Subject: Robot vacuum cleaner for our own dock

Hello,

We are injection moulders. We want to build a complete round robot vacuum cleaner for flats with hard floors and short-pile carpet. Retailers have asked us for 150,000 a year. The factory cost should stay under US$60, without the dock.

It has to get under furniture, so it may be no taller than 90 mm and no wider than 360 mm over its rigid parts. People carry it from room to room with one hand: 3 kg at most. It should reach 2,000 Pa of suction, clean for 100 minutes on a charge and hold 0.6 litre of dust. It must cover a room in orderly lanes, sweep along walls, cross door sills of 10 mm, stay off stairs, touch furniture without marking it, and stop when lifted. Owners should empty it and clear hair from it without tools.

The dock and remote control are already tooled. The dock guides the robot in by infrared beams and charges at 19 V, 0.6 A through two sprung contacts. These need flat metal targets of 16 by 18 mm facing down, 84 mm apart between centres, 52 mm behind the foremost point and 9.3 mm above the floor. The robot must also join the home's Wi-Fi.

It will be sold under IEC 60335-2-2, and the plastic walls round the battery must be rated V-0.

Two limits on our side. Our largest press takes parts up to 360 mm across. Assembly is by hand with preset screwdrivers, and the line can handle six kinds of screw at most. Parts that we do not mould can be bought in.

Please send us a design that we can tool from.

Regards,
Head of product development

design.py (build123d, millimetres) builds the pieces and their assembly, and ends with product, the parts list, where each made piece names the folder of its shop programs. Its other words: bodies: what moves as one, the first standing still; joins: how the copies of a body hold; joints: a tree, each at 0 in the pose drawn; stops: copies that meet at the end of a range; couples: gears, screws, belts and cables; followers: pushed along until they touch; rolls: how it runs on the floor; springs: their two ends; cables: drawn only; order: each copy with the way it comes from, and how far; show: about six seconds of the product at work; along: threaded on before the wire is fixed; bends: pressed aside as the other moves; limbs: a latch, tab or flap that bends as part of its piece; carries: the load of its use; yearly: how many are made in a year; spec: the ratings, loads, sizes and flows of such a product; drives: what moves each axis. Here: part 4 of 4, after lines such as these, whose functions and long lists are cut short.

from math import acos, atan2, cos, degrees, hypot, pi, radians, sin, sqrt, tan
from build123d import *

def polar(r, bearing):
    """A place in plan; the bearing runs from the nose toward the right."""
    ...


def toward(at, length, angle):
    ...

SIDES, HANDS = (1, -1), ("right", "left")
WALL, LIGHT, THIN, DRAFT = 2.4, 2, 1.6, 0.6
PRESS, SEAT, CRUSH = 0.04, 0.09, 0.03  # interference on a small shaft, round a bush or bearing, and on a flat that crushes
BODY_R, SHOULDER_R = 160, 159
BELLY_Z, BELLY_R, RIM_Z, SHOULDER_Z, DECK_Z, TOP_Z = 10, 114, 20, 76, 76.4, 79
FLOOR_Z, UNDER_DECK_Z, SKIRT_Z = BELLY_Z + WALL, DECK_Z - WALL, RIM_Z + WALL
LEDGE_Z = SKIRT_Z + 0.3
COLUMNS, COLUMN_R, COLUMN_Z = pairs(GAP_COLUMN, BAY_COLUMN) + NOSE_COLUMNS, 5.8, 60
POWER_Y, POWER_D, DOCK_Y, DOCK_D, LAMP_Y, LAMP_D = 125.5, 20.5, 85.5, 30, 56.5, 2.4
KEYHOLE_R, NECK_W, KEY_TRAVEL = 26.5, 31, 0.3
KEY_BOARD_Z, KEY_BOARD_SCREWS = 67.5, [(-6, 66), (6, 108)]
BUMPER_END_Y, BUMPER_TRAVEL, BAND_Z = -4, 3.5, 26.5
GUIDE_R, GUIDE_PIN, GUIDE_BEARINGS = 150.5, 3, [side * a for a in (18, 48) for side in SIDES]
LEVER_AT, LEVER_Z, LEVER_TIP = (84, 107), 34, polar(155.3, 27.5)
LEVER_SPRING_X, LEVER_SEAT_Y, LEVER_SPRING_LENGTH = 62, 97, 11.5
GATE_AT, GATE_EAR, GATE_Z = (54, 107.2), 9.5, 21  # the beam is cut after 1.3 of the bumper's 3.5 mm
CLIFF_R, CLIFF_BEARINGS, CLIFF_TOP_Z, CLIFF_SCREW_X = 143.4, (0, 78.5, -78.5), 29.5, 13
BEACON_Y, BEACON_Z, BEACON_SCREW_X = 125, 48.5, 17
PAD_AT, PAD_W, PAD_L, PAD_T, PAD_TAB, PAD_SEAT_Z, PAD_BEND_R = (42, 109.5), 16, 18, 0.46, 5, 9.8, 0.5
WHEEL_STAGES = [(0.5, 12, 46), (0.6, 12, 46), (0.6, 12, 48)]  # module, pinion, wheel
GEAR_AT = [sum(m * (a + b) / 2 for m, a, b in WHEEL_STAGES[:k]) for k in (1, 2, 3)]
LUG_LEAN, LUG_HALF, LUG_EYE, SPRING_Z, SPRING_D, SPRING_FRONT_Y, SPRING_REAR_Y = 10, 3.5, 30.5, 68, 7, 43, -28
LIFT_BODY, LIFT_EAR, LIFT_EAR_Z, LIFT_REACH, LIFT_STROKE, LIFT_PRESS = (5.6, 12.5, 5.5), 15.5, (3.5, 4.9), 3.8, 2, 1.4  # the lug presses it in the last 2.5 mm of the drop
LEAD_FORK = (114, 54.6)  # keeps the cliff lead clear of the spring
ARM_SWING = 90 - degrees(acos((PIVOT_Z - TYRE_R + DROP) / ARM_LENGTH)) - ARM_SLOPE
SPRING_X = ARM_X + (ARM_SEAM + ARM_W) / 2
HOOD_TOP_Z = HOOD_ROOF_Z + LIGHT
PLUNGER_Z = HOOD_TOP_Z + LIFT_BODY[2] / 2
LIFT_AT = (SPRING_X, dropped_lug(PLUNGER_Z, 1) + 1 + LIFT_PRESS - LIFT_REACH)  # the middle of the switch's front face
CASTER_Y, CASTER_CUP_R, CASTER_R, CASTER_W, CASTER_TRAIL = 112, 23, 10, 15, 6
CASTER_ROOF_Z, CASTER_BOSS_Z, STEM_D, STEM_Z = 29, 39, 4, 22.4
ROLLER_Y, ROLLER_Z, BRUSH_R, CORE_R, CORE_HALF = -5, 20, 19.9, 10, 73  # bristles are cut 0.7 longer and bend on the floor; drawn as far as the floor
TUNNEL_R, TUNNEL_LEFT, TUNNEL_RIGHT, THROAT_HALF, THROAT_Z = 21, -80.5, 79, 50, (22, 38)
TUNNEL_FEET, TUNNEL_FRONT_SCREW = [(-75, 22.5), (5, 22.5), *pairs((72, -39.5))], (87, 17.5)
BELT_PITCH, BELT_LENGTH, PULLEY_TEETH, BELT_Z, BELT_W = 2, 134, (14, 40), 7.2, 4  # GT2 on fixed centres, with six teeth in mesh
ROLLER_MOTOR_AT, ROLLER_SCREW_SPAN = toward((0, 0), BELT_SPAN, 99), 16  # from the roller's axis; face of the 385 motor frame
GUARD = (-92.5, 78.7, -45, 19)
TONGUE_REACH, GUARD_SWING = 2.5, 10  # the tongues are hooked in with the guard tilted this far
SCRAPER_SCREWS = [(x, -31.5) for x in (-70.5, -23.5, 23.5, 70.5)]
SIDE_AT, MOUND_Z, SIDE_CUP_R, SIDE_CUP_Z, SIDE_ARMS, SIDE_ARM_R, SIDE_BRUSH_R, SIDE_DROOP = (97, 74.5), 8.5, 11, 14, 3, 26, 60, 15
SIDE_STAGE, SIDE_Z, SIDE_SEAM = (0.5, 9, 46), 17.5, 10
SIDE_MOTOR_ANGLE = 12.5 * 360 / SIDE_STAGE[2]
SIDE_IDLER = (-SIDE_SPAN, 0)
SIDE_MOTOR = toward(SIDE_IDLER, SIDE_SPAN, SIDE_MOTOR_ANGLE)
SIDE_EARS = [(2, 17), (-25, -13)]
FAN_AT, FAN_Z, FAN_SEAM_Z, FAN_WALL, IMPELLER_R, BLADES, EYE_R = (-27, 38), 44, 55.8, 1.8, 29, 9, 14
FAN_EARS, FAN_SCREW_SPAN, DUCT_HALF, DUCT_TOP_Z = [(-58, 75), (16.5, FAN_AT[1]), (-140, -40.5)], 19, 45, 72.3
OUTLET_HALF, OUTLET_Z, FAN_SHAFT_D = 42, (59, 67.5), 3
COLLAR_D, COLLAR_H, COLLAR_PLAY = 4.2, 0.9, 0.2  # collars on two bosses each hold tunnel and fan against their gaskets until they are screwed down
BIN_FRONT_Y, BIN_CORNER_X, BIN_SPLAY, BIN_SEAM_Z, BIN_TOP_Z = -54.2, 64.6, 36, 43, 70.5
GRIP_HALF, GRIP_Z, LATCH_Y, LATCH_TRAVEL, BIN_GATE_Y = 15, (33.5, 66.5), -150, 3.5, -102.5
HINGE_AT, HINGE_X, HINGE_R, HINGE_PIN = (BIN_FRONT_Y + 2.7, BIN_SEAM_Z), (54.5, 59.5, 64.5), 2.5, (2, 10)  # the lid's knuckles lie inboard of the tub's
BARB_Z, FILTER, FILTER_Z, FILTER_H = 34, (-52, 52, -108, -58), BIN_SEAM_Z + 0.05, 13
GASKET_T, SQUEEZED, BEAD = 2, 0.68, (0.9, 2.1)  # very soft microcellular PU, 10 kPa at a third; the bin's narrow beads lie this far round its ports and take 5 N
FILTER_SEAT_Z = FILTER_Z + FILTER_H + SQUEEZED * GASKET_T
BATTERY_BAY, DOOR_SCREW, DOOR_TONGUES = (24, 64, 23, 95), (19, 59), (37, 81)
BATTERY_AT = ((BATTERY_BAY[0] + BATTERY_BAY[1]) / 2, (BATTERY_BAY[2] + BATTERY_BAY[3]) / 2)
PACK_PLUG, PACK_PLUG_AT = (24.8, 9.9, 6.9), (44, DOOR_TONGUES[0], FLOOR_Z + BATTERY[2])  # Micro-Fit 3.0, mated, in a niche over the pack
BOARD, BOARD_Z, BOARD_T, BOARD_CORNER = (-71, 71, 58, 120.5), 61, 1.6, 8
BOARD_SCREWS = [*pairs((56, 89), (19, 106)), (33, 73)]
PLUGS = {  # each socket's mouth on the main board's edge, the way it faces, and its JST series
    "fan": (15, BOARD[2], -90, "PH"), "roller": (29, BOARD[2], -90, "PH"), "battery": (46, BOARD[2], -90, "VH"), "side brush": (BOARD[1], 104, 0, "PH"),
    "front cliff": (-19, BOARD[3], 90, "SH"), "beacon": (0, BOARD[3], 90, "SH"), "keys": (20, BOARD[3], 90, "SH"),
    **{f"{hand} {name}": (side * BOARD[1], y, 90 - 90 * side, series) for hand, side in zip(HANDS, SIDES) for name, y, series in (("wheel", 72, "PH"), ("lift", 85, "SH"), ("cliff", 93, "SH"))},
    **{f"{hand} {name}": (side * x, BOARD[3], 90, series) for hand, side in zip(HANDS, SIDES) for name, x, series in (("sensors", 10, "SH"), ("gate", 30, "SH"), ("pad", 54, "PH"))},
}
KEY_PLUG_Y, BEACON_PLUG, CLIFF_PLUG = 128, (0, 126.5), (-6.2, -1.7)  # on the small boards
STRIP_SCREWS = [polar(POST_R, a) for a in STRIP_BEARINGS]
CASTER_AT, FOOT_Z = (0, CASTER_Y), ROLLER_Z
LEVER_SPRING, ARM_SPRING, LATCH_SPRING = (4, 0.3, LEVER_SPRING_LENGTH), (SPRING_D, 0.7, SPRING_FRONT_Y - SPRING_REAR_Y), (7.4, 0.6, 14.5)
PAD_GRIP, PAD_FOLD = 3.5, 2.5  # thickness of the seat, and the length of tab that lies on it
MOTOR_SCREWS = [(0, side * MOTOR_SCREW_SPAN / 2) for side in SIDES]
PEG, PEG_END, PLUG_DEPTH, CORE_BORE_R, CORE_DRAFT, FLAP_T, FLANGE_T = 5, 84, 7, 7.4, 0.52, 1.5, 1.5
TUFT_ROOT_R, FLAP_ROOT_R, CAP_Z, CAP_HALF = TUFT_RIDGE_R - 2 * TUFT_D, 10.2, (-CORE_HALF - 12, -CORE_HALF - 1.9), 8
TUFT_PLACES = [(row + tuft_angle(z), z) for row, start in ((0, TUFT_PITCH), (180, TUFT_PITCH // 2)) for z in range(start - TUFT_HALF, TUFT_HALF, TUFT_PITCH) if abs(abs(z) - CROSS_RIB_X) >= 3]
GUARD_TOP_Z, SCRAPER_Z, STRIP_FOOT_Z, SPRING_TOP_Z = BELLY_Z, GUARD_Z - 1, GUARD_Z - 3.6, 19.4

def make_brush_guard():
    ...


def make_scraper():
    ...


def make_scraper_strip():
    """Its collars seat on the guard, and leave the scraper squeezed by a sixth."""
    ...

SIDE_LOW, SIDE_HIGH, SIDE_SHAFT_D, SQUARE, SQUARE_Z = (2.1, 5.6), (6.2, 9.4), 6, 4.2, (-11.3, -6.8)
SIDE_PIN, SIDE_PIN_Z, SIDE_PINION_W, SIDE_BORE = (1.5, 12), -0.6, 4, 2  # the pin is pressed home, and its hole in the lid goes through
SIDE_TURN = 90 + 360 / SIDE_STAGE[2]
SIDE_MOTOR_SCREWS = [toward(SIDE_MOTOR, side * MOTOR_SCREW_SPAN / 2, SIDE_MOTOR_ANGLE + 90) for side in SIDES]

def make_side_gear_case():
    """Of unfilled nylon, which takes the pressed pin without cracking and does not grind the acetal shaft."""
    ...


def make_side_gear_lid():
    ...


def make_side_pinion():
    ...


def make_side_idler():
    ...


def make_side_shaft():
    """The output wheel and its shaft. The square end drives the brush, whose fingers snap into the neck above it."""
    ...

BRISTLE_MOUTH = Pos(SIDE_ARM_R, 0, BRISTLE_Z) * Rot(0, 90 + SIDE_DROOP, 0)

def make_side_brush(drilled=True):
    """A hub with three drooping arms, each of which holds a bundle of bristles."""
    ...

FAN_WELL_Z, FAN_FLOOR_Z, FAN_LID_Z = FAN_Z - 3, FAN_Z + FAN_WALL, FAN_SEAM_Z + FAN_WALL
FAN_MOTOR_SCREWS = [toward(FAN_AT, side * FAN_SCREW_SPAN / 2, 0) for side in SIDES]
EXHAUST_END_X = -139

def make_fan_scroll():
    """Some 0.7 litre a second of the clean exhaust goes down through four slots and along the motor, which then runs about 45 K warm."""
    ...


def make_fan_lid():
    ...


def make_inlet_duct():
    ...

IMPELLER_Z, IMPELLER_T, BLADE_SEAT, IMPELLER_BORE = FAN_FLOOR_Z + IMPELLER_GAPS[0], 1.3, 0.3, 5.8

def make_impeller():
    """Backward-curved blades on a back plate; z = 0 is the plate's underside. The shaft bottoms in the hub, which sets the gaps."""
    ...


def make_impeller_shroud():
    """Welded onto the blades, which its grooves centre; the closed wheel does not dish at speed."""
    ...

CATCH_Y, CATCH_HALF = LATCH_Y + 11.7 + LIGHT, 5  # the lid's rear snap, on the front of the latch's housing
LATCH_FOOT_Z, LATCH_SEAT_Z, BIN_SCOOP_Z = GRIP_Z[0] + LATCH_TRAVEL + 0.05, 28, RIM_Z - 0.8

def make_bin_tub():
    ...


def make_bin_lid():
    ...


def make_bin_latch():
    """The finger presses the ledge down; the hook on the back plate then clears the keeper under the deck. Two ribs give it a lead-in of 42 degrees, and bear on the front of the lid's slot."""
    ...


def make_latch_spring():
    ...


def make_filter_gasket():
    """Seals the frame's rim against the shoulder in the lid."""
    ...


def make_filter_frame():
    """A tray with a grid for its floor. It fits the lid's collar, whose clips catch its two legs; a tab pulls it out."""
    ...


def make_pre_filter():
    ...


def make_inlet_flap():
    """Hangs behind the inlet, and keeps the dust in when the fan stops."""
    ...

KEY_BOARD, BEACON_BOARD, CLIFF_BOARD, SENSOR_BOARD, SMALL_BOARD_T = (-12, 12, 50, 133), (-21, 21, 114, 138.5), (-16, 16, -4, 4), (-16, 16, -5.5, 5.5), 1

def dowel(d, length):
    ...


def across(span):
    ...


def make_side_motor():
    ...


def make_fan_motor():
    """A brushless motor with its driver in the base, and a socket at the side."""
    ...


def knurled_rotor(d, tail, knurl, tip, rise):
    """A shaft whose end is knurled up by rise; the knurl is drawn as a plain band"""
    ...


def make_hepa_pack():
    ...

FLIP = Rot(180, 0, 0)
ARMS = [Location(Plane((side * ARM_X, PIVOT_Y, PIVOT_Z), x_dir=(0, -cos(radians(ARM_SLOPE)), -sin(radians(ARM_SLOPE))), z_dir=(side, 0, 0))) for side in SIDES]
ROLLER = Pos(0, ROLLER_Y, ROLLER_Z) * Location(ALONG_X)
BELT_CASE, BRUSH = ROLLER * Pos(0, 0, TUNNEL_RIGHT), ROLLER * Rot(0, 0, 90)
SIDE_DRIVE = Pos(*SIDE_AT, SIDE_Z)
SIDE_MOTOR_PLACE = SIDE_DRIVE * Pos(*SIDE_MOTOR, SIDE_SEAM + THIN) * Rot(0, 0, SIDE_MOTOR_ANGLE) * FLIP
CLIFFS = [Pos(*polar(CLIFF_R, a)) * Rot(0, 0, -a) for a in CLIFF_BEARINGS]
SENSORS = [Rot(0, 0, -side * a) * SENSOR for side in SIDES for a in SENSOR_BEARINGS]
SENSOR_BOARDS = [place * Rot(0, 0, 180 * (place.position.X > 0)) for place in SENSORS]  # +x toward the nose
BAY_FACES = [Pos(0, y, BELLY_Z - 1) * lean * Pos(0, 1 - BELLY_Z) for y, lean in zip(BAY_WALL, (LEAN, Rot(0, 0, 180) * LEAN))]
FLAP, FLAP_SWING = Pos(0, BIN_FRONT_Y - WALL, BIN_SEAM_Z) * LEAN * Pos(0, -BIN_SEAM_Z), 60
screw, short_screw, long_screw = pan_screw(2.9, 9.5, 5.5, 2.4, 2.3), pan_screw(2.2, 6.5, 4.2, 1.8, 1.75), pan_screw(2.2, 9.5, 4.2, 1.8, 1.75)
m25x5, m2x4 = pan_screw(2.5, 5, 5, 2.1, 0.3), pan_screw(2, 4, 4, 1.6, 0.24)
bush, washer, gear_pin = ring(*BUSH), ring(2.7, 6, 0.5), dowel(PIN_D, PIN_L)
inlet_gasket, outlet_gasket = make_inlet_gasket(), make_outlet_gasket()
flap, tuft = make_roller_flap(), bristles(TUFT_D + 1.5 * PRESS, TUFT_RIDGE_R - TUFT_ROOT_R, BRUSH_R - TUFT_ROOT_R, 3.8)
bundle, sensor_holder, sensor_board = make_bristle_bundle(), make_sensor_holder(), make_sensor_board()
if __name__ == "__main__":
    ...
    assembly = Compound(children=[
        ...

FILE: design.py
        BRUSH * Pos(0, 0, CAP_Z[1]) * FLIP * bush,  # Roller bush-1
        *[BRUSH * Location(Plane((0, 0, 0), x_dir=(0, 0, end), z_dir=(-end * side, 0, 0))) * flap for end in SIDES for side in SIDES],  # Roller flap
        *[BRUSH * Pos(0, 0, z) * Rot(0, 0, a) * Pos(TUFT_ROOT_R, 0, 0) * Rot(0, 90, 0) * tuft for a, z in TUFT_PLACES],  # Tuft
        Location() * make_brush_guard(),  # Brush guard-1
        Location() * make_scraper(),  # Scraper-1
        Location() * make_scraper_strip(),  # Scraper strip-1
        *[Pos(*at, STRIP_FOOT_Z + 1.5) * FLIP * short_screw for at in SCRAPER_SCREWS],  # Scraper screw
        SIDE_DRIVE * make_side_gear_case(),  # Side gear case-1
        SIDE_DRIVE * make_side_gear_lid(),  # Side gear lid-1
        SIDE_MOTOR_PLACE * make_side_motor(),  # Side motor-1
        SIDE_MOTOR_PLACE * knurled_rotor(SIDE_BORE, -19.5, 1.7, 5.9, 0.02),  # Side rotor-1
        *[SIDE_DRIVE * Pos(*at, SIDE_SEAM) * FLIP * m2x4 for at in SIDE_MOTOR_SCREWS],  # Side motor screw
        SIDE_DRIVE * Pos(*SIDE_MOTOR, SIDE_HIGH[0] - 0.3) * Rot(0, 0, SIDE_MOTOR_ANGLE) * make_side_pinion(),  # Side pinion-1
        SIDE_DRIVE * Pos(*SIDE_IDLER, SIDE_PIN_Z) * dowel(*SIDE_PIN),  # Idler pin-1
        SIDE_DRIVE * Pos(*SIDE_IDLER) * make_side_idler(),  # Side idler-1
        SIDE_DRIVE * Rot(0, 0, SIDE_TURN - 90) * make_side_shaft(),  # Side shaft-1
        *[SIDE_DRIVE * Pos(*at, SIDE_SEAM + THIN) * screw for at in SIDE_EARS],  # Side case screw
        SIDE_DRIVE * Rot(0, 0, SIDE_TURN) * make_side_brush(),  # Side brush-1
        *[SIDE_DRIVE * Rot(0, 0, SIDE_TURN + 360 * k / SIDE_ARMS) * bundle for k in range(SIDE_ARMS)],  # Bristle bundle
        Location() * make_fan_scroll(),  # Fan scroll-1
        Location() * make_fan_lid(),  # Fan lid-1
        Location() * make_inlet_duct(),  # Inlet duct-1
        Pos(*FAN_AT, FAN_WELL_Z) * make_fan_motor(),  # Fan motor-1
        Pos(*FAN_AT, FAN_WELL_Z) * knurled_rotor(FAN_SHAFT_D, -20, IMPELLER_Z - FAN_WELL_Z, IMPELLER_Z + IMPELLER_BORE - FAN_WELL_Z, 2 * PRESS),  # Fan rotor-1
        *[Pos(*at, FAN_WELL_Z + FAN_WALL) * m25x5 for at in FAN_MOTOR_SCREWS],  # Fan motor screw
        Pos(*FAN_AT, IMPELLER_Z) * make_impeller(),  # Impeller-1
        Pos(*FAN_AT, IMPELLER_Z) * make_impeller_shroud(),  # Impeller shroud-1
        *[Pos(*at, FAN_LID_Z) * screw for at in FAN_EARS],  # Fan screw
        *[face * inlet_gasket for face in BAY_FACES],  # Inlet gasket
        *[face * outlet_gasket for face in BAY_FACES],  # Outlet gasket
        Location() * make_bin_tub(),  # Bin tub-1
        Location() * make_bin_lid(),  # Bin lid-1
        *[Pos(side * HINGE_X[2], *HINGE_AT) * Rot(0, -side * 90, 0) * dowel(*HINGE_PIN) for side in SIDES],  # Hinge pin
        Location() * make_bin_latch(),  # Bin latch-1
        Pos(0, LATCH_Y, LATCH_SEAT_Z) * make_latch_spring(),  # Latch spring-1
        Pos(0, LATCH_Y, LATCH_SEAT_Z - LIGHT - 0.5) * washer,  # Latch washer-1
        Pos(0, LATCH_Y, LATCH_SEAT_Z - LIGHT - 0.5) * FLIP * short_screw,  # Latch screw-1
        Pos(0, 0, FILTER_SEAT_Z - GASKET_T) * make_filter_gasket(),  # Filter gasket-1
        Location() * make_filter_frame(),  # Filter frame-1
        Pos(0, 0, FILTER_Z + THIN) * make_pre_filter(),  # Foam filter-1
        Pos(0, 0, FILTER_Z + THIN + 3) * make_hepa_pack(),  # HEPA filter-1
        FLAP * make_inlet_flap(),  # Inlet flap-1
    ])


# ---------------------------------------------------------------- product
def copies(name, *numbers):
    return [f"{name}-{k}" for k in numbers or (1,)]


def first(name, count):
    return copies(name, *range(1, count + 1))


def made(name, material, finish, **words):
    return {name: {"folder": name.lower().replace(" ", "_"), "material": material, "finish": finish, **words}}


def bought(what, *names, **words):
    return {name: {"bought": what, **words} for name in names}


def tapped(places, d, pitch):
    return [{"male": False, "d": d, "pitch": pitch, "from": [x, y, 0], "to": [x, y, -4]} for x, y in places]


def motor(what, frame, rotor, grams, threads):
    return {**bought(what, frame, finish="zinc steel", material="steel", grams=grams[0], threads=threads), **bought(what, rotor, finish="steel", material="steel", grams=grams[1])}


def put(names, way=(0, 0, 1), travel=30, **words):
    return {"put": [names] if isinstance(names, str) else names, "from": list(way), "travel": travel, **words}


def onto_gasket(name, travel):
    """Comes down clear of the foam, is pushed back into it, and drops onto its collars."""
    return {"put": [name], "path": [[0, 0, COLLAR_H + 0.1], [0, GASKET_T / 2, 0], [0, 0, travel]]}


def spot(place, x=0, y=0, z=0):
    return list((place * Pos(x, y, z)).position)


def heading(place):
    return [b - a for a, b in zip(spot(place), spot(place, z=1))]


X, Y, Z, LEFT, BACK, DOWN = (1, 0, 0), (0, 1, 0), (0, 0, 1), (-1, 0, 0), (0, -1, 0), (0, 0, -1)
BLACK, SHELL, WHITE, DUCT = "#232325 plastic", "#2b2b2d plastic", "#e8e6dc plastic", "#a9a9a4 plastic"
WHEEL_RATIO = [b / a for _, a, b in WHEEL_STAGES]

PIECES = {
    **made("Chassis", "PC-ABS V0", SHELL), **made("Top shell", "PC-ABS", SHELL), **made("Top plate", "PC-ABS", "#545456 plastic"),
    **made("Keyhole panel", "ABS", "#77777a plastic"), **made("Power button", "ABS", "#333335 plastic"), **made("Dock button", "ABS", "#333335 plastic"),
    **made("Light pipe", "PC", "#18181a plastic"), **made("Bumper", "PC-ABS", SHELL), **made("Sensor window", "PC", "#0e0d10 plastic"),
    **made("Bumper strip", "PC-ABS", SHELL), **made("Bumper leaf", "stainless spring steel 301", "stainless steel", flexible=True),
    **made("Right bump lever", "acetal (POM)", BLACK), **made("Left bump lever", "acetal (POM)", BLACK), **made("Lever spring", "stainless steel 304", "stainless steel"),
    **made("Charging pad", "brass C260", "nickel", set=True), **made("Cliff lens", "PC", "#1c0f12 plastic"), **made("Sensor holder", "ABS", BLACK),
    **made("Main board", "FR4", "green"), **made("Key board", "FR4", "green"), **made("Beacon board", "FR4", "green"), **made("Cliff board", "FR4", "green"), **made("Sensor board", "FR4", "green"),
    **made("Battery door", "PC-ABS V0", SHELL), **made("Battery pad", "foam", "black foam"),
    **made("Arm case", "PC-ABS", BLACK), **made("Right arm cover", "PC-ABS", BLACK), **made("Left arm cover", "PC-ABS", BLACK),
    **made("Wheel pinion", "PA6", "#d8c9a0 plastic"), **made("First gear", "acetal (POM)", WHITE), **made("Second gear", "PA6", "#d8c9a0 plastic"), **made("Axle gear", "acetal (POM)", WHITE),
    **made("Axle", "cold-heading steel C10C", "zinc steel"), **made("Wheel hub", "ABS", BLACK), **made("Tyre", "TPE", "#3a3b3e rubber"),
    **made("Right wheel hood", "PC-ABS", BLACK), **made("Left wheel hood", "PC-ABS", BLACK), **made("Arm spring", "stainless steel 304", "stainless steel"),
    **made("Caster fork", "ABS", "#151517 plastic"), **made("Caster roller", "acetal (POM)", "#303033 plastic"), **made("Caster stem", "cold-heading steel C10C", "zinc steel"), **made("Caster socket", "acetal (POM)", WHITE),
    **made("Tunnel", "PC-ABS", BLACK), **made("Belt case", "PC-ABS", SHELL), **made("Belt cover", "PC-ABS", SHELL),
    **made("Motor pulley", "acetal (POM)", WHITE), **made("Roller pulley", "acetal (POM)", WHITE),
    **made("Roller core", "ABS", "#4a4a4c plastic"), **made("Roller drive end", "ABS", BLACK), **made("Roller idle end", "ABS", BLACK),
    **made("Roller cap", "ABS", BLACK), **made("Roller flap", "rubber EPDM", "black rubber"),
    **made("Brush guard", "PC-ABS", SHELL), **made("Scraper", "silicone", "#38383a rubber"), **made("Scraper strip", "PC-ABS", SHELL),
    **made("Side gear case", "PA6", BLACK), **made("Side gear lid", "PA6-GF30", BLACK), **made("Side pinion", "brass C360", "brass"),
    **made("Side idler", "PA6", "#d8c9a0 plastic"), **made("Side shaft", "acetal (POM)", WHITE), **made("Side brush", "PP", BLACK),
    **made("Fan scroll", "PC-ABS", DUCT), **made("Fan lid", "PC-ABS", DUCT), **made("Inlet duct", "PC-ABS", DUCT), **made("Impeller", "PBT-GF30", WHITE), **made("Impeller shroud", "PBT-GF30", WHITE),
    **made("Inlet gasket", "foam", "black foam"), **made("Outlet gasket", "foam", "black foam"), **made("Filter gasket", "foam", "black foam"),
    **made("Bin tub", "PC-ABS", "#2e2f33 plastic"), **made("Bin lid", "PC-ABS", "#2e2f33 plastic"),
    **made("Bin latch", "acetal (POM)", SHELL), **made("Latch spring", "stainless steel 304", "stainless steel"),
    **made("Filter frame", "ABS", DUCT), **made("Foam filter", "foam", "dark grey foam"), **made("Inlet flap", "rubber EPDM", "#38383a rubber"),
    **bought("TAPPING 2.9x9.5", "Shell screw", "Hood screw", "Tunnel screw", "Tunnel front screw", "Side case screw", "Fan screw", finish="blackened steel"),
    **bought("TAPPING 2.2x6.5", "Key board screw", "Strip screw", "Leaf screw", "Lever screw", "Gate screw", "Cliff screw", "Sensor screw", "Beacon screw", "Board screw", "Door screw", "Switch screw", "Case screw", "Cover screw", "Scraper screw", "Latch screw", finish="blackened steel"),
    **bought("TAPPING 2.2x9.5", "Arm screw", finish="blackened steel"),
    **bought("ISO7045 M2.5x5", "Wheel motor screw", "Roller motor screw", "Fan motor screw"), **bought("ISO7045 M2x4", "Side motor screw"),  # with a locking patch
    **bought("ISO7089 M2.5", "Lever washer", "Latch washer"), **bought("DIN6799 3.2", "Caster clip"),
    **bought("ISO2338 2x16", "Gear pin"), **bought("ISO2338 1.5x12", "Idler pin"), **bought("ISO2338 2x10", "Hinge pin"),
    **bought("steel pin 3 x 24 with two necks of 2.5", "Caster pin", finish="zinc steel", material="steel", grams=1.2), **bought("knurled steel pin 5 x 11", "Roller pin", finish="steel", material="steel", grams=1.7),
    **bought("BEARING 6800", "Bearing outer ring", "Bearing inner ring"),
    **bought("oil-filled sintered bronze bush 5 x 8 x 4", "Axle bush", "Roller bush", finish="bronze", material="sintered bronze", grams=0.8),
    **motor("370 DC motor 12 V 3 W with Hall encoder and D-cut shaft", "Wheel motor", "Wheel rotor", (57, 3), tapped(MOTOR_SCREWS, 2.5, 0.45)),
    **motor("385 DC motor 14.4 V 8 W with D-cut shaft", "Roller motor", "Roller rotor", (78, 1.7), tapped(across(ROLLER_SCREW_SPAN), 2.5, 0.45)),
    **motor("310 DC motor 12 V 1 W with knurled shaft", "Side motor", "Side rotor", (25, 0.6), tapped(MOTOR_SCREWS, 2, 0.4)),
    **motor("brushless fan motor 14.4 V 20 W with driver, speed signal and knurled shaft", "Fan motor", "Fan rotor", (66, 1.7), tapped(across(FAN_SCREW_SPAN), 2.5, 0.45)),
    **bought(f"toothed belt GT2 {BELT_LENGTH} x {BELT_W}", "Belt", finish="black rubber", material="rubber", grams=1),
    **bought("nylon bristle tuft 2 x 12 with barbed wire anchor", "Tuft", finish="#151515 plastic", material="PA6", grams=0.04),
    **bought("nylon bristle bundle 2.4 x 40 with barbed ferrule", "Bristle bundle", finish="#8c8c8c plastic", material="PA6", grams=0.2),
    **bought("lithium-ion battery pack 14.4 V 2600 mAh, 4 x 18650, with protection and thermistor", "Battery", finish="#2a5fb0 plastic", material="lithium-ion cells", grams=205),
    **bought("Micro-Fit 3.0 wire-to-wire connector pair, 3-pin, 5 A, keyed and latched", "Battery plug", finish="black plastic", material="PA6", grams=2),
    **bought("pleated HEPA filter 100 x 47 x 8", "HEPA filter", finish="white paper", material="paper", grams=9),
    **bought("slotted optical switch 3.3 V with leads", "Light gate", finish="black plastic", material="PC", grams=1),
    **bought("detector switch 30 V 0.1 A with leads", "Lift switch", "Lift plunger", finish="black plastic", material="PA6"),
    **bought("tact switch 6 x 6 with square stem, 24 V 50 mA", "Tact switch", "Tact stem", finish="black plastic", material="PA6", grams=0.15),
}
BODIES = {"chassis": ["Chassis-1"]}
JOINS, JOINTS, STOPS, COUPLES, FOLLOWERS, SPRINGS, DRIVES, ARM_STEPS = [], [], [], [], [], [], [], []

for k, (hand, side, arm) in enumerate(zip(HANDS, SIDES, ARMS), 1):
    name, pair, out, inward = hand.capitalize(), (2 * k - 1, 2 * k), (side, 0, 0), (-side, 0, 0)
    case, cover, hood, lever = f"Arm case-{k}", f"{name} arm cover-1", f"{name} wheel hood-1", f"{name} bump lever-1"
    arm_screws = copies("Arm screw", *range(4 * k - 3, 4 * k + 1))
    BODIES |= {
        f"{hand} arm": [case, cover, f"Wheel motor-{k}", *arm_screws, *copies("Wheel motor screw", *pair), *copies("Gear pin", *pair), *copies("Axle bush", *pair)],
        f"{hand} wheel": [f"Axle-{k}", f"Axle gear-{k}", f"Wheel hub-{k}", f"Tyre-{k}"],
        f"{hand} second gear": [f"Second gear-{k}"], f"{hand} first gear": [f"First gear-{k}"], f"{hand} rotor": [f"Wheel rotor-{k}", f"Wheel pinion-{k}"],
        f"{hand} plunger": [f"Lift plunger-{k}"], f"{hand} lever": [lever],
    }
    # axles are knurled for gear and hub; the pinion sits on a flat
    JOINS += [*([part, case, "press"] for part in copies("Axle bush", *pair) + copies("Gear pin", *pair)), [f"Axle gear-{k}", f"Axle-{k}", "press"], [f"Wheel hub-{k}", f"Axle-{k}", "press"],
              [f"Tyre-{k}", f"Wheel hub-{k}", "overmould"], [f"Wheel pinion-{k}", f"Wheel rotor-{k}", "press"], [f"Tact switch-{k}", "Key board-1", "solder"],
              [f"Charging pad-{k}", "Chassis-1", "stake"]]  # its tabs are folded over
    JOINTS += [
        {"name": f"{hand} suspension", "type": "hinge", "on": "chassis", "moves": f"{hand} arm", "at": spot(arm), "axis": X, "range": [0, ARM_SWING], "lifted": True},
        *({"name": f"{hand} {part}", "type": "hinge", "on": f"{hand} arm", "moves": f"{hand} {part}", "at": spot(arm, x), "axis": LEFT} for part, x in zip(("rotor", "first gear", "second gear", "wheel"), (0, *GEAR_AT))),
        {"name": f"{hand} lift switch", "type": "slide", "on": "chassis", "moves": f"{hand} plunger", "at": [side * LIFT_AT[0], LIFT_AT[1], PLUNGER_Z], "axis": BACK, "range": [0, LIFT_STROKE]},
        {"name": f"{hand} bump lever", "type": "hinge", "on": "chassis", "moves": f"{hand} lever", "at": [side * LEVER_AT[0], LEVER_AT[1], LEVER_Z], "axis": (0, 0, side), "range": [-1, 9]},
    ]
    STOPS += [{"joint": f"{hand} suspension", "at": 0, "between": [case, hood]}, {"joint": f"{hand} suspension", "at": ARM_SWING, "between": [cover, hood]}]
    COUPLES += [
        {"follows": f"{hand} second gear", "drive": f"{hand} wheel", "ratio": -WHEEL_RATIO[2], "between": [f"Second gear-{k}", f"Axle gear-{k}"]},
        {"follows": f"{hand} first gear", "drive": f"{hand} second gear", "ratio": -WHEEL_RATIO[1], "between": [f"First gear-{k}", f"Second gear-{k}"]},
        {"follows": f"{hand} rotor", "drive": f"{hand} first gear", "ratio": -WHEEL_RATIO[0], "between": [f"Wheel pinion-{k}", f"First gear-{k}"]},
    ]
    FOLLOWERS += [{"joint": f"{hand} lift switch", "between": [f"Lift plunger-{k}", cover], "toward": -1}, {"joint": f"{hand} bump lever", "between": [lever, "Bumper-1"], "toward": -1}]
    SPRINGS += [
        {"copy": f"Arm spring-{k}", "from": ["chassis", [side * SPRING_X, SPRING_REAR_Y, SPRING_Z]], "to": [f"{hand} arm", [side * SPRING_X, SPRING_FRONT_Y, SPRING_Z]]},
        {"copy": f"Lever spring-{k}", "from": ["chassis", [side * LEVER_SPRING_X, LEVER_SEAT_Y, LEVER_Z]], "to": [f"{hand} lever", [side * LEVER_SPRING_X, LEVER_SEAT_Y + LEVER_SPRING_LENGTH, LEVER_Z]]},
    ]
    # 3 mN m at 5,000 rpm and 12.5 mN m at the driver's limit, through 58.8:1 at 70 %
    DRIVES += [{"joint": f"{hand} wheel", "by": [f"Wheel motor-{k}", f"Wheel rotor-{k}"], "rated": 0.12, "peak": 0.5, "speed": 510}]
    ARM_STEPS += [
        {"group": f"{hand} tyred wheel", "steps": [{"put": [f"Wheel hub-{k}"]}, put(f"Tyre-{k}", inward, 20)]},
        {"group": f"{hand} module", "steps": [
            {"put": [case]}, put(f"Axle bush-{pair[0]}", inward, 8), put([f"Axle bush-{pair[1]}", *copies("Gear pin", *pair)], out, 16),
            put([f"Wheel motor-{k}", f"Wheel rotor-{k}"], inward, 40), put(copies("Wheel motor screw", *pair), out, 16), put(f"Axle-{k}", out, 30),
            put(f"Second gear-{k}", out, 16), put(f"First gear-{k}", out, 16), put([f"Wheel pinion-{k}", f"Axle gear-{k}"], out, 10),
            put(cover, out, 10), put(arm_screws, out, 14), put(f"@{hand} tyred wheel", inward, 30)]},
        put(f"@{hand} module", Z, 80), put(hood, Z, 45), put(copies("Hood screw", k, k + 2, k + 4), Z, 45),
        put([f"Lift switch-{k}", f"Lift plunger-{k}"], Z, 25), put(f"Switch screw-{k}", Z, 25), put(f"Arm spring-{k}", Z, 20),
    ]

ROLLER_PARTS = ["Roller core-1", "Roller drive end-1", "Roller idle end-1", *first("Roller flap", 4), *first("Tuft", len(TUFT_PLACES))]
BIN_PARTS, LID_PARTS = ["Bin tub-1", *first("Hinge pin", 2), "Inlet flap-1", "Latch spring-1"], ["Bin lid-1", "Filter gasket-1", "Filter frame-1", "Foam filter-1", "HEPA filter-1"]
SENSOR_PARTS = ["Sensor holder", "Sensor board", "Sensor screw"]
BIN_OUT, LID_SWING, SNAP_SWING = 220, 187, 5
BODIES |= {
    "bumper": ["Bumper-1", "Sensor window-1", "Bumper strip-1", *first("Strip screw", len(STRIP_SCREWS)), *(copy for name in SENSOR_PARTS for copy in first(name, len(SENSORS)))],
    "caster": ["Caster fork-1", "Caster pin-1", "Caster stem-1", "Caster clip-1"], "caster roller": ["Caster roller-1"],
    "roller": [*ROLLER_PARTS, "Roller pin-1", "Roller pulley-1", "Bearing inner ring-1"], "roller rotor": ["Roller rotor-1", "Motor pulley-1"],
    "side brush": ["Side shaft-1", "Side brush-1", *first("Bristle bundle", SIDE_ARMS)], "side idler": ["Side idler-1"], "side rotor": ["Side rotor-1", "Side pinion-1"],
    "fan": ["Fan rotor-1", "Impeller-1", "Impeller shroud-1"], "bin": BIN_PARTS, "bin lid": LID_PARTS, "latch": ["Bin latch-1", "Latch washer-1", "Latch screw-1"],
    "power key": ["Power button-1", "Tact stem-1"], "dock key": ["Dock button-1", "Tact stem-2"],
}
JOINS += [
    ["Top plate-1", "Top shell-1", "glue"], ["Keyhole panel-1", "Top shell-1", "glue"], ["Light pipe-1", "Top plate-1", "glue"], ["Sensor window-1", "Bumper-1", "glue"],
    *([part, "Sensor window-1", "glue"] for part in first("Sensor holder", len(SENSORS))),
    ["Power button-1", "Tact stem-1", "press"], ["Dock button-1", "Tact stem-2", "press"], ["Battery pad-1", "Chassis-1", "glue"],
    *([part, "Chassis-1", "glue"] for part in first("Inlet gasket", 2) + first("Outlet gasket", 2)), ["Filter gasket-1", "Bin lid-1", "glue"],
    ["Caster pin-1", "Caster fork-1", "snap"], ["Caster socket-1", "Chassis-1", "snap"], ["Caster stem-1", "Caster fork-1", "press"], ["Caster clip-1", "Caster stem-1", "snap"],
    ["Bearing outer ring-1", "Belt case-1", "press"], ["Bearing inner ring-1", "Roller pulley-1", "press"], ["Motor pulley-1", "Roller rotor-1", "press"], ["Roller bush-1", "Roller cap-1", "press"],
    *([part, "Roller core-1", "press" if "Tuft" in part else "glue"] for part in ROLLER_PARTS[1:]),
    ["Roller pin-1", "Roller idle end-1", "press"],
    ["Brush guard-1", "Chassis-1", "snap"], ["Side brush-1", "Side shaft-1", "snap"], ["Side pinion-1", "Side rotor-1", "press"], ["Idler pin-1", "Side gear case-1", "press"],
    *([part, "Side brush-1", "press"] for part in first("Bristle bundle", SIDE_ARMS)),
    ["Impeller-1", "Fan rotor-1", "press"], ["Impeller shroud-1", "Impeller-1", "weld"], ["Inlet duct-1", "Fan lid-1", "weld"],
    *([pin, "Bin tub-1", "press"] for pin in first("Hinge pin", 2)), ["Filter frame-1", "Bin lid-1", "snap"], ["HEPA filter-1", "Filter frame-1", "press"], ["Inlet flap-1", "Bin tub-1", "glue"],
]
JOINTS += [
    {"name": "bumper", "type": "slide", "on": "chassis", "moves": "bumper", "at": [0, GUIDE_R, LEDGE_Z], "axis": BACK, "range": [0, BUMPER_TRAVEL]},
    {"name": "caster swivel", "type": "hinge", "on": "chassis", "moves": "caster", "at": [*CASTER_AT, CASTER_ROOF_Z + 5], "axis": Z},
    {"name": "caster roller", "type": "hinge", "on": "caster", "moves": "caster roller", "at": [0, CASTER_Y - CASTER_TRAIL, CASTER_R], "axis": LEFT},
    {"name": "roller", "type": "hinge", "on": "chassis", "moves": "roller", "at": spot(ROLLER), "axis": LEFT},
    {"name": "roller rotor", "type": "hinge", "on": "chassis", "moves": "roller rotor", "at": spot(BELT_CASE, *ROLLER_MOTOR_AT), "axis": LEFT},
    {"name": "side brush", "type": "hinge", "on": "chassis", "moves": "side brush", "at": spot(SIDE_DRIVE), "axis": Z},
    {"name": "side idler", "type": "hinge", "on": "chassis", "moves": "side idler", "at": spot(SIDE_DRIVE, *SIDE_IDLER, 5), "axis": Z},
    {"name": "side rotor", "type": "hinge", "on": "chassis", "moves": "side rotor", "at": spot(SIDE_MOTOR_PLACE), "axis": Z},
    {"name": "fan", "type": "hinge", "on": "chassis", "moves": "fan", "at": [*FAN_AT, FAN_WELL_Z], "axis": Z},
    {"name": "bin", "type": "slide", "on": "chassis", "moves": "bin", "at": [0, BIN_FRONT_Y, BIN_SEAM_Z], "axis": BACK, "range": [0, BIN_OUT], "comes_out": True, "after": {"bin latch": LATCH_TRAVEL}},
    {"name": "bin lid", "type": "hinge", "on": "bin", "moves": "bin lid", "at": [0, *HINGE_AT], "axis": LEFT, "range": [0, LID_SWING], "after": {"bin": BIN_OUT, "lid snap": SNAP_SWING}, "holds_by": ["Bin lid-1", "Bin tub-1"]},
    {"name": "bin latch", "type": "slide", "on": "bin", "moves": "latch", "at": [0, LATCH_Y, LATCH_SEAT_Z], "axis": DOWN, "range": [0, LATCH_TRAVEL]},
    *({"name": f"{key} key", "type": "slide", "on": "chassis", "moves": f"{key} key", "at": [0, y, DECK_Z], "axis": DOWN, "range": [0, KEY_TRAVEL], "holds_by": [f"Tact stem-{k}", f"Tact switch-{k}"]} for k, (key, y) in enumerate((("power", POWER_Y), ("dock", DOCK_Y)), 1)),
]
STOPS += [
    {"joint": "bumper", "at": 0, "between": ["Bumper strip-1", "Chassis-1"]}, {"joint": "bumper", "at": BUMPER_TRAVEL, "between": ["Bumper strip-1", "Chassis-1"]},
    {"joint": "bin lid", "at": 0, "between": ["Bin lid-1", "Bin tub-1"]}, {"joint": "bin lid", "at": LID_SWING, "between": ["Bin lid-1", "Bin tub-1"]},
    {"joint": "bin latch", "at": 0, "between": ["Latch washer-1", "Bin tub-1"]}, {"joint": "bin latch", "at": LATCH_TRAVEL, "between": ["Bin latch-1", "Bin tub-1"]},
    {"joint": "power key", "at": KEY_TRAVEL, "between": ["Tact stem-1", "Tact switch-1"]}, {"joint": "dock key", "at": KEY_TRAVEL, "between": ["Tact stem-2", "Tact switch-2"]},
]
COUPLES += [
    {"follows": "roller rotor", "drive": "roller", "between": ["Motor pulley-1", "Roller pulley-1"], "belt": "Belt-1"},
    {"follows": "side idler", "drive": "side brush", "ratio": -SIDE_STAGE[2] / SIDE_STAGE[1], "between": ["Side idler-1", "Side shaft-1"]},
    {"follows": "side rotor", "drive": "side idler", "ratio": -SIDE_STAGE[2] / SIDE_STAGE[1], "between": ["Side pinion-1", "Side idler-1"]},
]
SPRINGS += [{"copy": "Latch spring-1", "from": ["bin", [0, LATCH_Y, LATCH_SEAT_Z]], "to": ["latch", [0, LATCH_Y, LATCH_SEAT_Z + LATCH_SPRING[2]]]}]

DRIVES += [
    {"joint": "roller", "by": ["Roller motor-1", "Roller rotor-1"], "rated": 0.04, "peak": 0.1, "speed": 8400},  # 15 mN m at 4,000 rpm and 36 at the cut-out, through 14:40
    {"joint": "side brush", "by": ["Side motor-1", "Side rotor-1"], "rated": 0.025, "peak": 0.06, "speed": 1020},  # 1.2 mN m at 4,400 rpm and 3 stalled, through 26:1
    {"joint": "fan", "by": ["Fan motor-1", "Fan rotor-1"], "rated": 0.007, "peak": 0.009, "speed": 108000},  # 18,000 rpm: 55 m/s at the rim, 2,100 Pa sealed
]

ORDER = [
    {"put": ["Chassis-1"]}, put(first("Charging pad", 2), DOWN, 12), put(first("Cliff lens", 6), Z, 60), put(first("Cliff board", 3), Z, 55), put(first("Cliff screw", 6), Z, 55),
    {"group": "caster", "steps": [{"put": ["Caster fork-1"]}, put("Caster stem-1", Z, 12), put("Caster socket-1", Z, 20), {"put": ["Caster clip-1"], "path": [[-8, 0, 0], [0, 0, 40]]},
        {"group": "caster wheel", "steps": [{"put": ["Caster roller-1"]}, put("Caster pin-1", X, 40)]}, put("@caster wheel", DOWN, 22)]},
    put("@caster", DOWN, 40),
    put("Bumper leaf-1", Z, 45), put(first("Leaf screw", 2), Z, 40), put("Beacon board-1", Z, 35), put(first("Beacon screw", 2), Z, 40),
    put(first("Light gate", 2), Z, 60), put(first("Gate screw", 2), Z, 60), put(["Right bump lever-1", "Left bump lever-1"], Z, 50), put(first("Lever washer", 2), Z, 45), put(first("Lever screw", 2), Z, 45), put(first("Lever spring", 2), Z, 45),
    *ARM_STEPS,
    {"group": "roller drive", "steps": [
        {"put": ["Belt case-1"]}, put(["Bearing outer ring-1", "Bearing inner ring-1"], X, 16), put(["Roller motor-1", "Roller rotor-1"], LEFT, 16), put(first("Roller motor screw", 2), X, 18),
        put("Motor pulley-1", X, 16), put("Belt-1", X, 10), put("Roller pulley-1", X, 16), put("Belt cover-1", X, 14), put(first("Cover screw", 2), LEFT, 50), put("Tunnel-1", DOWN, 50), put(first("Case screw", 2), X, 20)]},
    {"put": ["Inlet gasket-2"], "path": [[0, 8, 0], [0, 0, 60]]}, onto_gasket("@roller drive", 75), put(first("Tunnel screw", len(TUNNEL_FEET)), Z, 65), put("Tunnel front screw-1", DOWN, 18),
    {"group": "side motor", "steps": [{"put": ["Side gear lid-1"]}, put(["Side motor-1", "Side rotor-1"], Z, 10), put([*first("Side motor screw", 2), "Side pinion-1"], DOWN, 10)]},
    {"group": "side drive", "steps": [{"put": ["Side gear case-1"]}, put(["Idler pin-1", "Side shaft-1"], Z, 25), put("Side idler-1", Z, 14), put("@side motor", Z, 12)]},
    put("@side drive", Z, 75), put(first("Side case screw", 2), Z, 60),
    {"group": "impeller", "steps": [{"put": ["Impeller-1"]}, put("Impeller shroud-1", Z, 4)]},
    {"group": "fan cover", "steps": [{"put": ["Fan lid-1"]}, put("Inlet duct-1", Z, 6)]},
    {"group": "fan", "steps": [{"put": ["Fan scroll-1"]}, put(["Fan motor-1", "Fan rotor-1"], DOWN, 16), put(first("Fan motor screw", 2), Z, 20), put("@impeller", Z, 14), put("@fan cover", Z, 6)]},
    {"put": ["Outlet gasket-2"], "path": [[0, 8, 0], [0, 0, 25]]}, onto_gasket("@fan", 60), put(first("Fan screw", len(FAN_EARS)), Z, 30), put(["Inlet gasket-1", "Outlet gasket-1"], BACK, 60), put("Main board-1", Z, 20), put(first("Board screw", len(BOARD_SCREWS)), Z, 22),
    {"group": "filter", "steps": [{"put": ["Filter frame-1"]}, put("Foam filter-1", Z, 16), put("HEPA filter-1", Z, 14)]},
    {"group": "bin lid", "steps": [{"put": ["Bin lid-1"]}, put("Filter gasket-1", DOWN, 28), put("@filter", DOWN, 28)]},
    {"group": "bin", "steps": [
        {"put": ["Bin tub-1"]}, put("Inlet flap-1", Z, 30), put("Latch spring-1", Z, 20), put("Bin latch-1", Z, 25), put("Latch washer-1", DOWN, 20), put("Latch screw-1", DOWN, 25), put("@bin lid", Z, 50),
        put("Hinge pin-1", X, 12), put("Hinge pin-2", LEFT, 12)]},
    put("@bin", BACK, 110),
    {"group": "keys", "steps": [{"put": ["Key board-1"]}, put(["Tact switch-1", "Tact stem-1"], Z, 6), put(["Tact switch-2", "Tact stem-2"], Z, 6)]},
    {"group": "top", "steps": [
        {"put": ["Top shell-1"]}, put("@keys", DOWN, 60), put(first("Key board screw", 2), DOWN, 55), put(["Power button-1", "Dock button-1", "Light pipe-1"], Z, 12),
        put("Top plate-1", Z, 10), put("Keyhole panel-1", Z, 10)]},
    put("@top", Z, 60), put(first("Shell screw", len(COLUMNS)), DOWN, 62),
    {"group": "bumper", "steps": [{"put": ["Bumper-1"]}, put("Sensor window-1", Y, 145), *(put(f"{name}-{k}", heading(place), 12) for k, place in enumerate(SENSORS, 1) for name in SENSOR_PARTS)]},
    put("@bumper", Y, 170), put("Bumper strip-1", DOWN, 30), put(first("Strip screw", len(STRIP_SCREWS)), DOWN, 20),
    put(["Battery pad-1", "Battery plug-1"], DOWN, 50), put("Battery-1", DOWN, 45),
    put("Battery door-1", (-0.94, 0, -0.34), 45, turn={"at": [BATTERY_BAY[1], BATTERY_AT[1], FLOOR_Z], "axis": list(BACK), "angle": 20}), put("Door screw-1", DOWN, 14),
    {"group": "roller", "steps": [
        {"put": ["Roller core-1"]}, *(put(f"Tuft-{k}", heading(BRUSH * Rot(0, 0, a) * Rot(0, 90, 0)), 6) for k, (a, _) in enumerate(TUFT_PLACES, 1)),
        put(copies("Roller flap", 1, 3), BACK, 6), put(copies("Roller flap", 2, 4), Y, 6), put("Roller drive end-1", X, 10), put("Roller idle end-1", LEFT, 10), put("Roller pin-1", LEFT, 10),
        {"group": "cap", "steps": [{"put": ["Roller cap-1"]}, put("Roller bush-1", X, 6)]}, put("@cap", LEFT, 10)]},
    {"put": ["@roller"], "path": [[TUNNEL_RIGHT - PEG_END - 0.3, 0, 0], [0, 0, -45]]},
    {"group": "guard", "steps": [{"put": ["Brush guard-1"]}, put("Scraper-1", DOWN, 10), put("Scraper strip-1", DOWN, 10), put(first("Scraper screw", len(SCRAPER_SCREWS)), DOWN, 14)]},
    {"put": ["@guard"], "turn": {"at": [0, GUARD[3], GUARD_TOP_Z], "axis": list(X), "angle": GUARD_SWING}, "path": [[0, *toward((0, 0), -TONGUE_REACH, GUARD_SWING)], [0, 0, -25]]},
    {"group": "side brush", "steps": [{"put": ["Side brush-1"]}, *(put(f"Bristle bundle-{k + 1}", heading(Rot(0, 0, SIDE_TURN + 360 * k / SIDE_ARMS) * BRISTLE_MOUTH), 10) for k in range(SIDE_ARMS))]},
    put("@side brush", DOWN, 16),
]

JST = {"SH": (1, 1.6, 2), "PH": (2, 3, 3), "VH": (3.96, 4.5, 8)}  # pitch, height of the mouth, depth of the contacts
TOP_ENTRY = 4.25  # height of an upright SH socket
CORE_COLOURS = ["red", "black", "yellow", "white", "blue", "green"]


def wire(d, socket, core, cores, stations, lay=0.0, starts_on="chassis"):
    """One core from a part, through stations of (place, direction), to its contact on the main board; it lies lay off the bundle's middle."""
    x, y, facing, series = PLUGS[socket]
    pitch, height, depth = JST[series]
    heading_in, beside = Vector(toward((0, 0), -1, facing)), Vector(toward((0, 0), 1, facing + 90))
    mouth = Vector(x, y, BOARD_Z + BOARD_T + height) + beside * pitch * (core - (cores - 1) / 2)
    through = [(mouth, heading_in), (mouth + heading_in * depth, heading_in)]
    off = beside.rotate(Axis((0, 0, 0), heading_in), 180 + 360 * core / cores) * lay
    for at, way in reversed(stations):
        last, way = through[0][1], Vector(way).normalized()
        if last.cross(way).length > 0.01:
            off = off.rotate(Axis((0, 0, 0), last.cross(way)), last.get_angle(way))
        through.insert(0, (Vector(at) + off, way))
    return {"d": d, "finish": f"{CORE_COLOURS[core]} rubber", "through": [["chassis" if k else starts_on, list(at), list(way)] for k, (at, way) in enumerate(through)]}


def harness(d, socket, cores, *stations, starts_on="chassis"):
    return [wire(d, socket, core, cores, stations, d / 2 / sin(pi / cores), starts_on) for core in range(cores)]


def handed(side, *stations):
    return [((side * at[0], *at[1:]), (side * way[0], *way[1:])) for at, way in stations]


def plug_end(side, inside, beside=0.0):
    x, y, z = PACK_PLUG_AT
    return x + side * (PACK_PLUG[0] / 2 - inside), y + beside, z + PACK_PLUG[2] / 2


def pack_lead(core):
    """One of the pack's own three wires, from its shoulder to the plug."""
    end = plug_end(-1, 0, 1.9 * (core - 1))
    stations = [((end[0] - 5.3, end[1], end[2] - 8.2), Z), ((end[0] - 5.3, end[1], end[2] - 5.3), Z), (end, X), ((end[0] + 2, *end[1:]), X)]
    return {"d": 1.7, "finish": f"{CORE_COLOURS[core]} rubber", "through": [["chassis", list(at), list(way)] for at, way in stations]}


def cliff_plug(k):
    return spot(CLIFFS[k], *CLIFF_PLUG, CLIFF_TOP_Z + SMALL_BOARD_T + TOP_ENTRY), Z


def sensor_plug(place, end, off=0, inside=0):
    """A contact of a sensor board's socket at its +x or -x end, so many pitches off its middle, and the way toward the nose."""
    pitch, height, _ = JST["SH"]
    return spot(place, end * (SENSOR_BOARD[1] - inside), pitch * off, SMALL_BOARD_T + height), heading(place * Rot(0, 90, 0))


def sensor_link(outer, inner, core):
    """One of five cores from a six-way plug, whose fifth way stays empty, to a five-way plug."""
    leaves, arrives = (0, 1, 2, 3, 5)[core] - 2.5, core - 2
    stations = [sensor_plug(outer, 1, leaves, 2), sensor_plug(outer, 1, leaves), sensor_plug(inner, -1, arrives), sensor_plug(inner, -1, arrives, 2)]
    return {"d": 0.8, "finish": f"{CORE_COLOURS[core]} rubber", "through": [["bumper", *station] for station in stations]}


def roller_lug(side):
    return spot(BELT_CASE, ROLLER_MOTOR_AT[0] + side * 10, ROLLER_MOTOR_AT[1] + 1.2, -40), Z


def side_lug(side):
    return spot(SIDE_MOTOR_PLACE, side * 8.5, 0, -22), Z


CABLES = [
    *(pack_lead(core) for core in range(3)),
    # the loop over the bay lets the plug follow the pack out through the door
    *harness(1.7, "battery", 3, (plug_end(1, 2), X), ((BATTERY_BAY[1] - 1.4, PACK_PLUG_AT[1], 60), Z), ((BATTERY_BAY[1] - 1.4, 28, 69), BACK), ((54, 18, 69), LEFT), ((46, 27, 68), Y)),
    *harness(1.3, "fan", 4, ((FAN_AT[0] + 16.5, FAN_AT[1], FAN_WELL_Z - 15.5), X), ((11, 45, 30), (0.6, 0.4, 0.6)), ((16.5, 48, 52), Z)),
    wire(1.4, "roller", 0, 2, [roller_lug(-1), ((36.5, -11, 68), Y), ((31, 30, 66), Y)]),
    wire(1.4, "roller", 1, 2, [roller_lug(1), ((39, 8, 66), Y)]),
    wire(1.2, "side brush", 0, 2, [side_lug(1)]),
    wire(1.2, "side brush", 1, 2, [side_lug(-1), ((85, 90, 57), Y), ((84, 102, 61), (-0.5, 0.6, 0.6))]),
    *harness(0.8, "front cliff", 4, cliff_plug(0), ((-13, 137, 42), (-0.8, -0.6, 0.1)), ((-24.5, 130, 51), Z)),
    *harness(0.8, "beacon", 4, ((*BEACON_PLUG, BEACON_Z + BOARD_T + TOP_ENTRY), Z)),
    # the loop along the rim lets the top be lifted and unplugged
    *harness(0.8, "keys", 5, ((KEY_BOARD[1], KEY_PLUG_Y, KEY_BOARD_Z + BOARD_T + JST["SH"][1]), X), *(((*polar(143, a), 69.5), toward((0, 0), 1, -a) + (0,)) for a in (14, 24, 34)),
             ((79, 107, 71), (-0.55, -0.83, 0)), ((62, 114, 71), (-0.85, 0.5, 0)), ((40, 122.5, 71), (-0.9, 0.4, 0)), ((27, 129.5, 67), (-0.9, 0.1, -0.4))),
]
for k, (hand, side, arm) in enumerate(zip(HANDS, SIDES, ARMS), 1):
    chain = SENSOR_BOARDS[3 * k - 3:3 * k]
    CABLES += [
        *(sensor_link(outer, inner, core) for inner, outer in zip(chain, chain[1:]) for core in range(5)),
        *harness(0.8, f"{hand} sensors", 6, sensor_plug(chain[0], 1), *handed(side, ((13, 139, 58), (-0.2, -0.85, 0.5))), starts_on="bumper"),
        *harness(1, f"{hand} wheel", 6, (spot(arm, 0, -side * 10.5, -35.7), Z), *handed(side, ((83, 57, 65.5), Y)), starts_on=f"{hand} arm"),
        *harness(0.8, f"{hand} lift", 2, *handed(side, ((LIFT_AT[0] - LIFT_BODY[0] / 2, LIFT_AT[1] - 4, HOOD_TOP_Z + 4), LEFT), ((108, 33, 61), (-0.6, 0.8, 0.1)), ((91, 70, 65), (-0.4, 0.9, 0)))),
        *harness(0.8, f"{hand} cliff", 4, cliff_plug(k), *handed(side, ((134.5, 44, 55), (-0.2, 0.8, 0.5)), ((LEAD_FORK[0] + 4, LEAD_FORK[1], 59.5), LEFT), ((LEAD_FORK[0] - 2, LEAD_FORK[1], 59.5), LEFT), ((95, 80, 64), (-0.5, 0.9, 0)))),
        *harness(0.8, f"{hand} gate", 3, *handed(side, ((GATE_AT[0] - 6, GATE_AT[1], GATE_Z + 1.5), LEFT), ((34, 113, 31), (-0.4, 0.6, 0.6)), ((30, 129, 54), Z))),
        wire(1.4, f"{hand} pad", 2 - k, 3, handed(side, ((PAD_AT[0] + 5.6, PAD_AT[1] + 1.5, PAD_SEAT_Z + PAD_GRIP + PAD_T), (0, 0.5, 1)), ((52, 119, 28), (0.2, 0.4, 1)), ((54, 127.5, 57), Z))),
    ]

product = {
    "name": "Robot vacuum cleaner",
    "yearly": 150000,
    "pieces": PIECES,
    "bodies": BODIES,
    "joins": JOINS,
    "joints": JOINTS,
    "stops": STOPS,
    "couples": COUPLES,
    "followers": FOLLOWERS,
    "springs": SPRINGS,
    "bends": [["Bumper leaf-1", "Bumper-1"], ["Bumper leaf-1", "Sensor window-1"]],
    "limbs": [{"name": "inlet flap", "of": "Inlet flap-1", "box": [[-60, 0, -1], [60, THROAT_Z[1], 2]], "at": spot(FLAP, 0, THROAT_Z[1], 0.25), "axis": LEFT, "range": [0, FLAP_SWING]},
              {"name": "lid snap", "of": "Bin lid-1", "box": [[-CATCH_HALF - 1, CATCH_Y - 1, BARB_Z - 3], [CATCH_HALF + 1, CATCH_Y + 3, BIN_SEAM_Z - 0.2]], "at": [0, CATCH_Y + 0.8, BIN_SEAM_Z], "axis": X, "range": [0, SNAP_SWING]}],
    "drives": DRIVES,
    "carries": [{"on": ["Bin tub-1"], "newtons": 1.5}],  # 0.6 litre of dust
    "rolls": {"along": Y, "wheels": [["right wheel", "Tyre-1"], ["left wheel", "Tyre-2"], ["caster roller", "Caster roller-1"]]},
    # Rails. VBAT: 14.4 V from the pack through a 5 A fuse, "battery" harness (plus, thermistor, minus) with a plug in the bay. DOCK: 19 V, 0.6 A, a "pad" wire from each pad to the
    #   charger chip, which needs neither pack nor controller to start. 3.3 V, 0.6 A: step-down from DOCK, or from VBAT through the main switch, a P-FET that the power key closes and
    #   the controller lets go of. VM: VBAT through a P-FET, 4.6 A at most; the power key is the stop button, and it or a jammed roller clears the latch that holds this FET on.
    # Wheel motors: a DRV8870 each on VM, limited to 0.7 A; their Hall encoders on timer inputs; a six-core "wheel" cable each.
    # Roller motor (a comparator trips at 1.5 A) and side motor (0.3 A): a low-side FET with shunt and diode each, two wires. Fan: own driver, 1.4 A; "fan" cable with VM, PWM and speed.
    # Cliff boards and the two chains of sensor boards: pulsed LEDs and ADC inputs, "cliff" and "sensors" cables; the dock's two receivers are on the "beacon" cable.
    # Bump gates, wheel-lift switches and keys: inputs with pull-ups, "gate", "lift" and "keys" cables. The gyro and the Wi-Fi module are on the main board.
    "cables": CABLES,
    "order": ORDER,
    "show": [
        {"move": {"power key": KEY_TRAVEL}, "seconds": 0.3},
        {"move": {"power key": 0, "inlet flap": FLAP_SWING}, "light": True, "seconds": 0.3},
        {"move": {"roll": 400, "roller": 2160, "side brush": 1080, "fan": 7200}, "seconds": 2.6, "steady": True},
        {"move": {"bumper": BUMPER_TRAVEL}, "seconds": 0.3},
        {"move": {"roll": 250, "bumper": 0, "caster swivel": 180, "roller": 3240, "side brush": 1620, "fan": 10800}, "seconds": 1.2},
        {"move": {"dock key": KEY_TRAVEL}, "seconds": 0.3},
        {"move": {"dock key": 0, "inlet flap": 0, "bin latch": LATCH_TRAVEL}, "seconds": 0.3},
        {"move": {"bin": 150}, "seconds": 0.8},
        {"move": {"bin latch": 0, "lid snap": SNAP_SWING}, "seconds": 0.2},
        {"move": {"bin lid": 70}, "seconds": 0.6},
    ],
    # 22 W and 100 minutes hold at the low fan setting; at full suction it draws 36 W
    "spec": {"size": [2 * BODY_R, 2 * BODY_R, TOP_Z], "grams": 2400, "volts": 14.4, "watts": 22, "run_hours": 1.67,
             "flows": [{"of": "air", "bar": 0.02, "in": [0, ROLLER_Y - 16, BELLY_Z + 2], "out": [EXHAUST_END_X + 4, -58, 50], "open": {"inlet flap": FLAP_SWING}, "bore": 8}]},
}
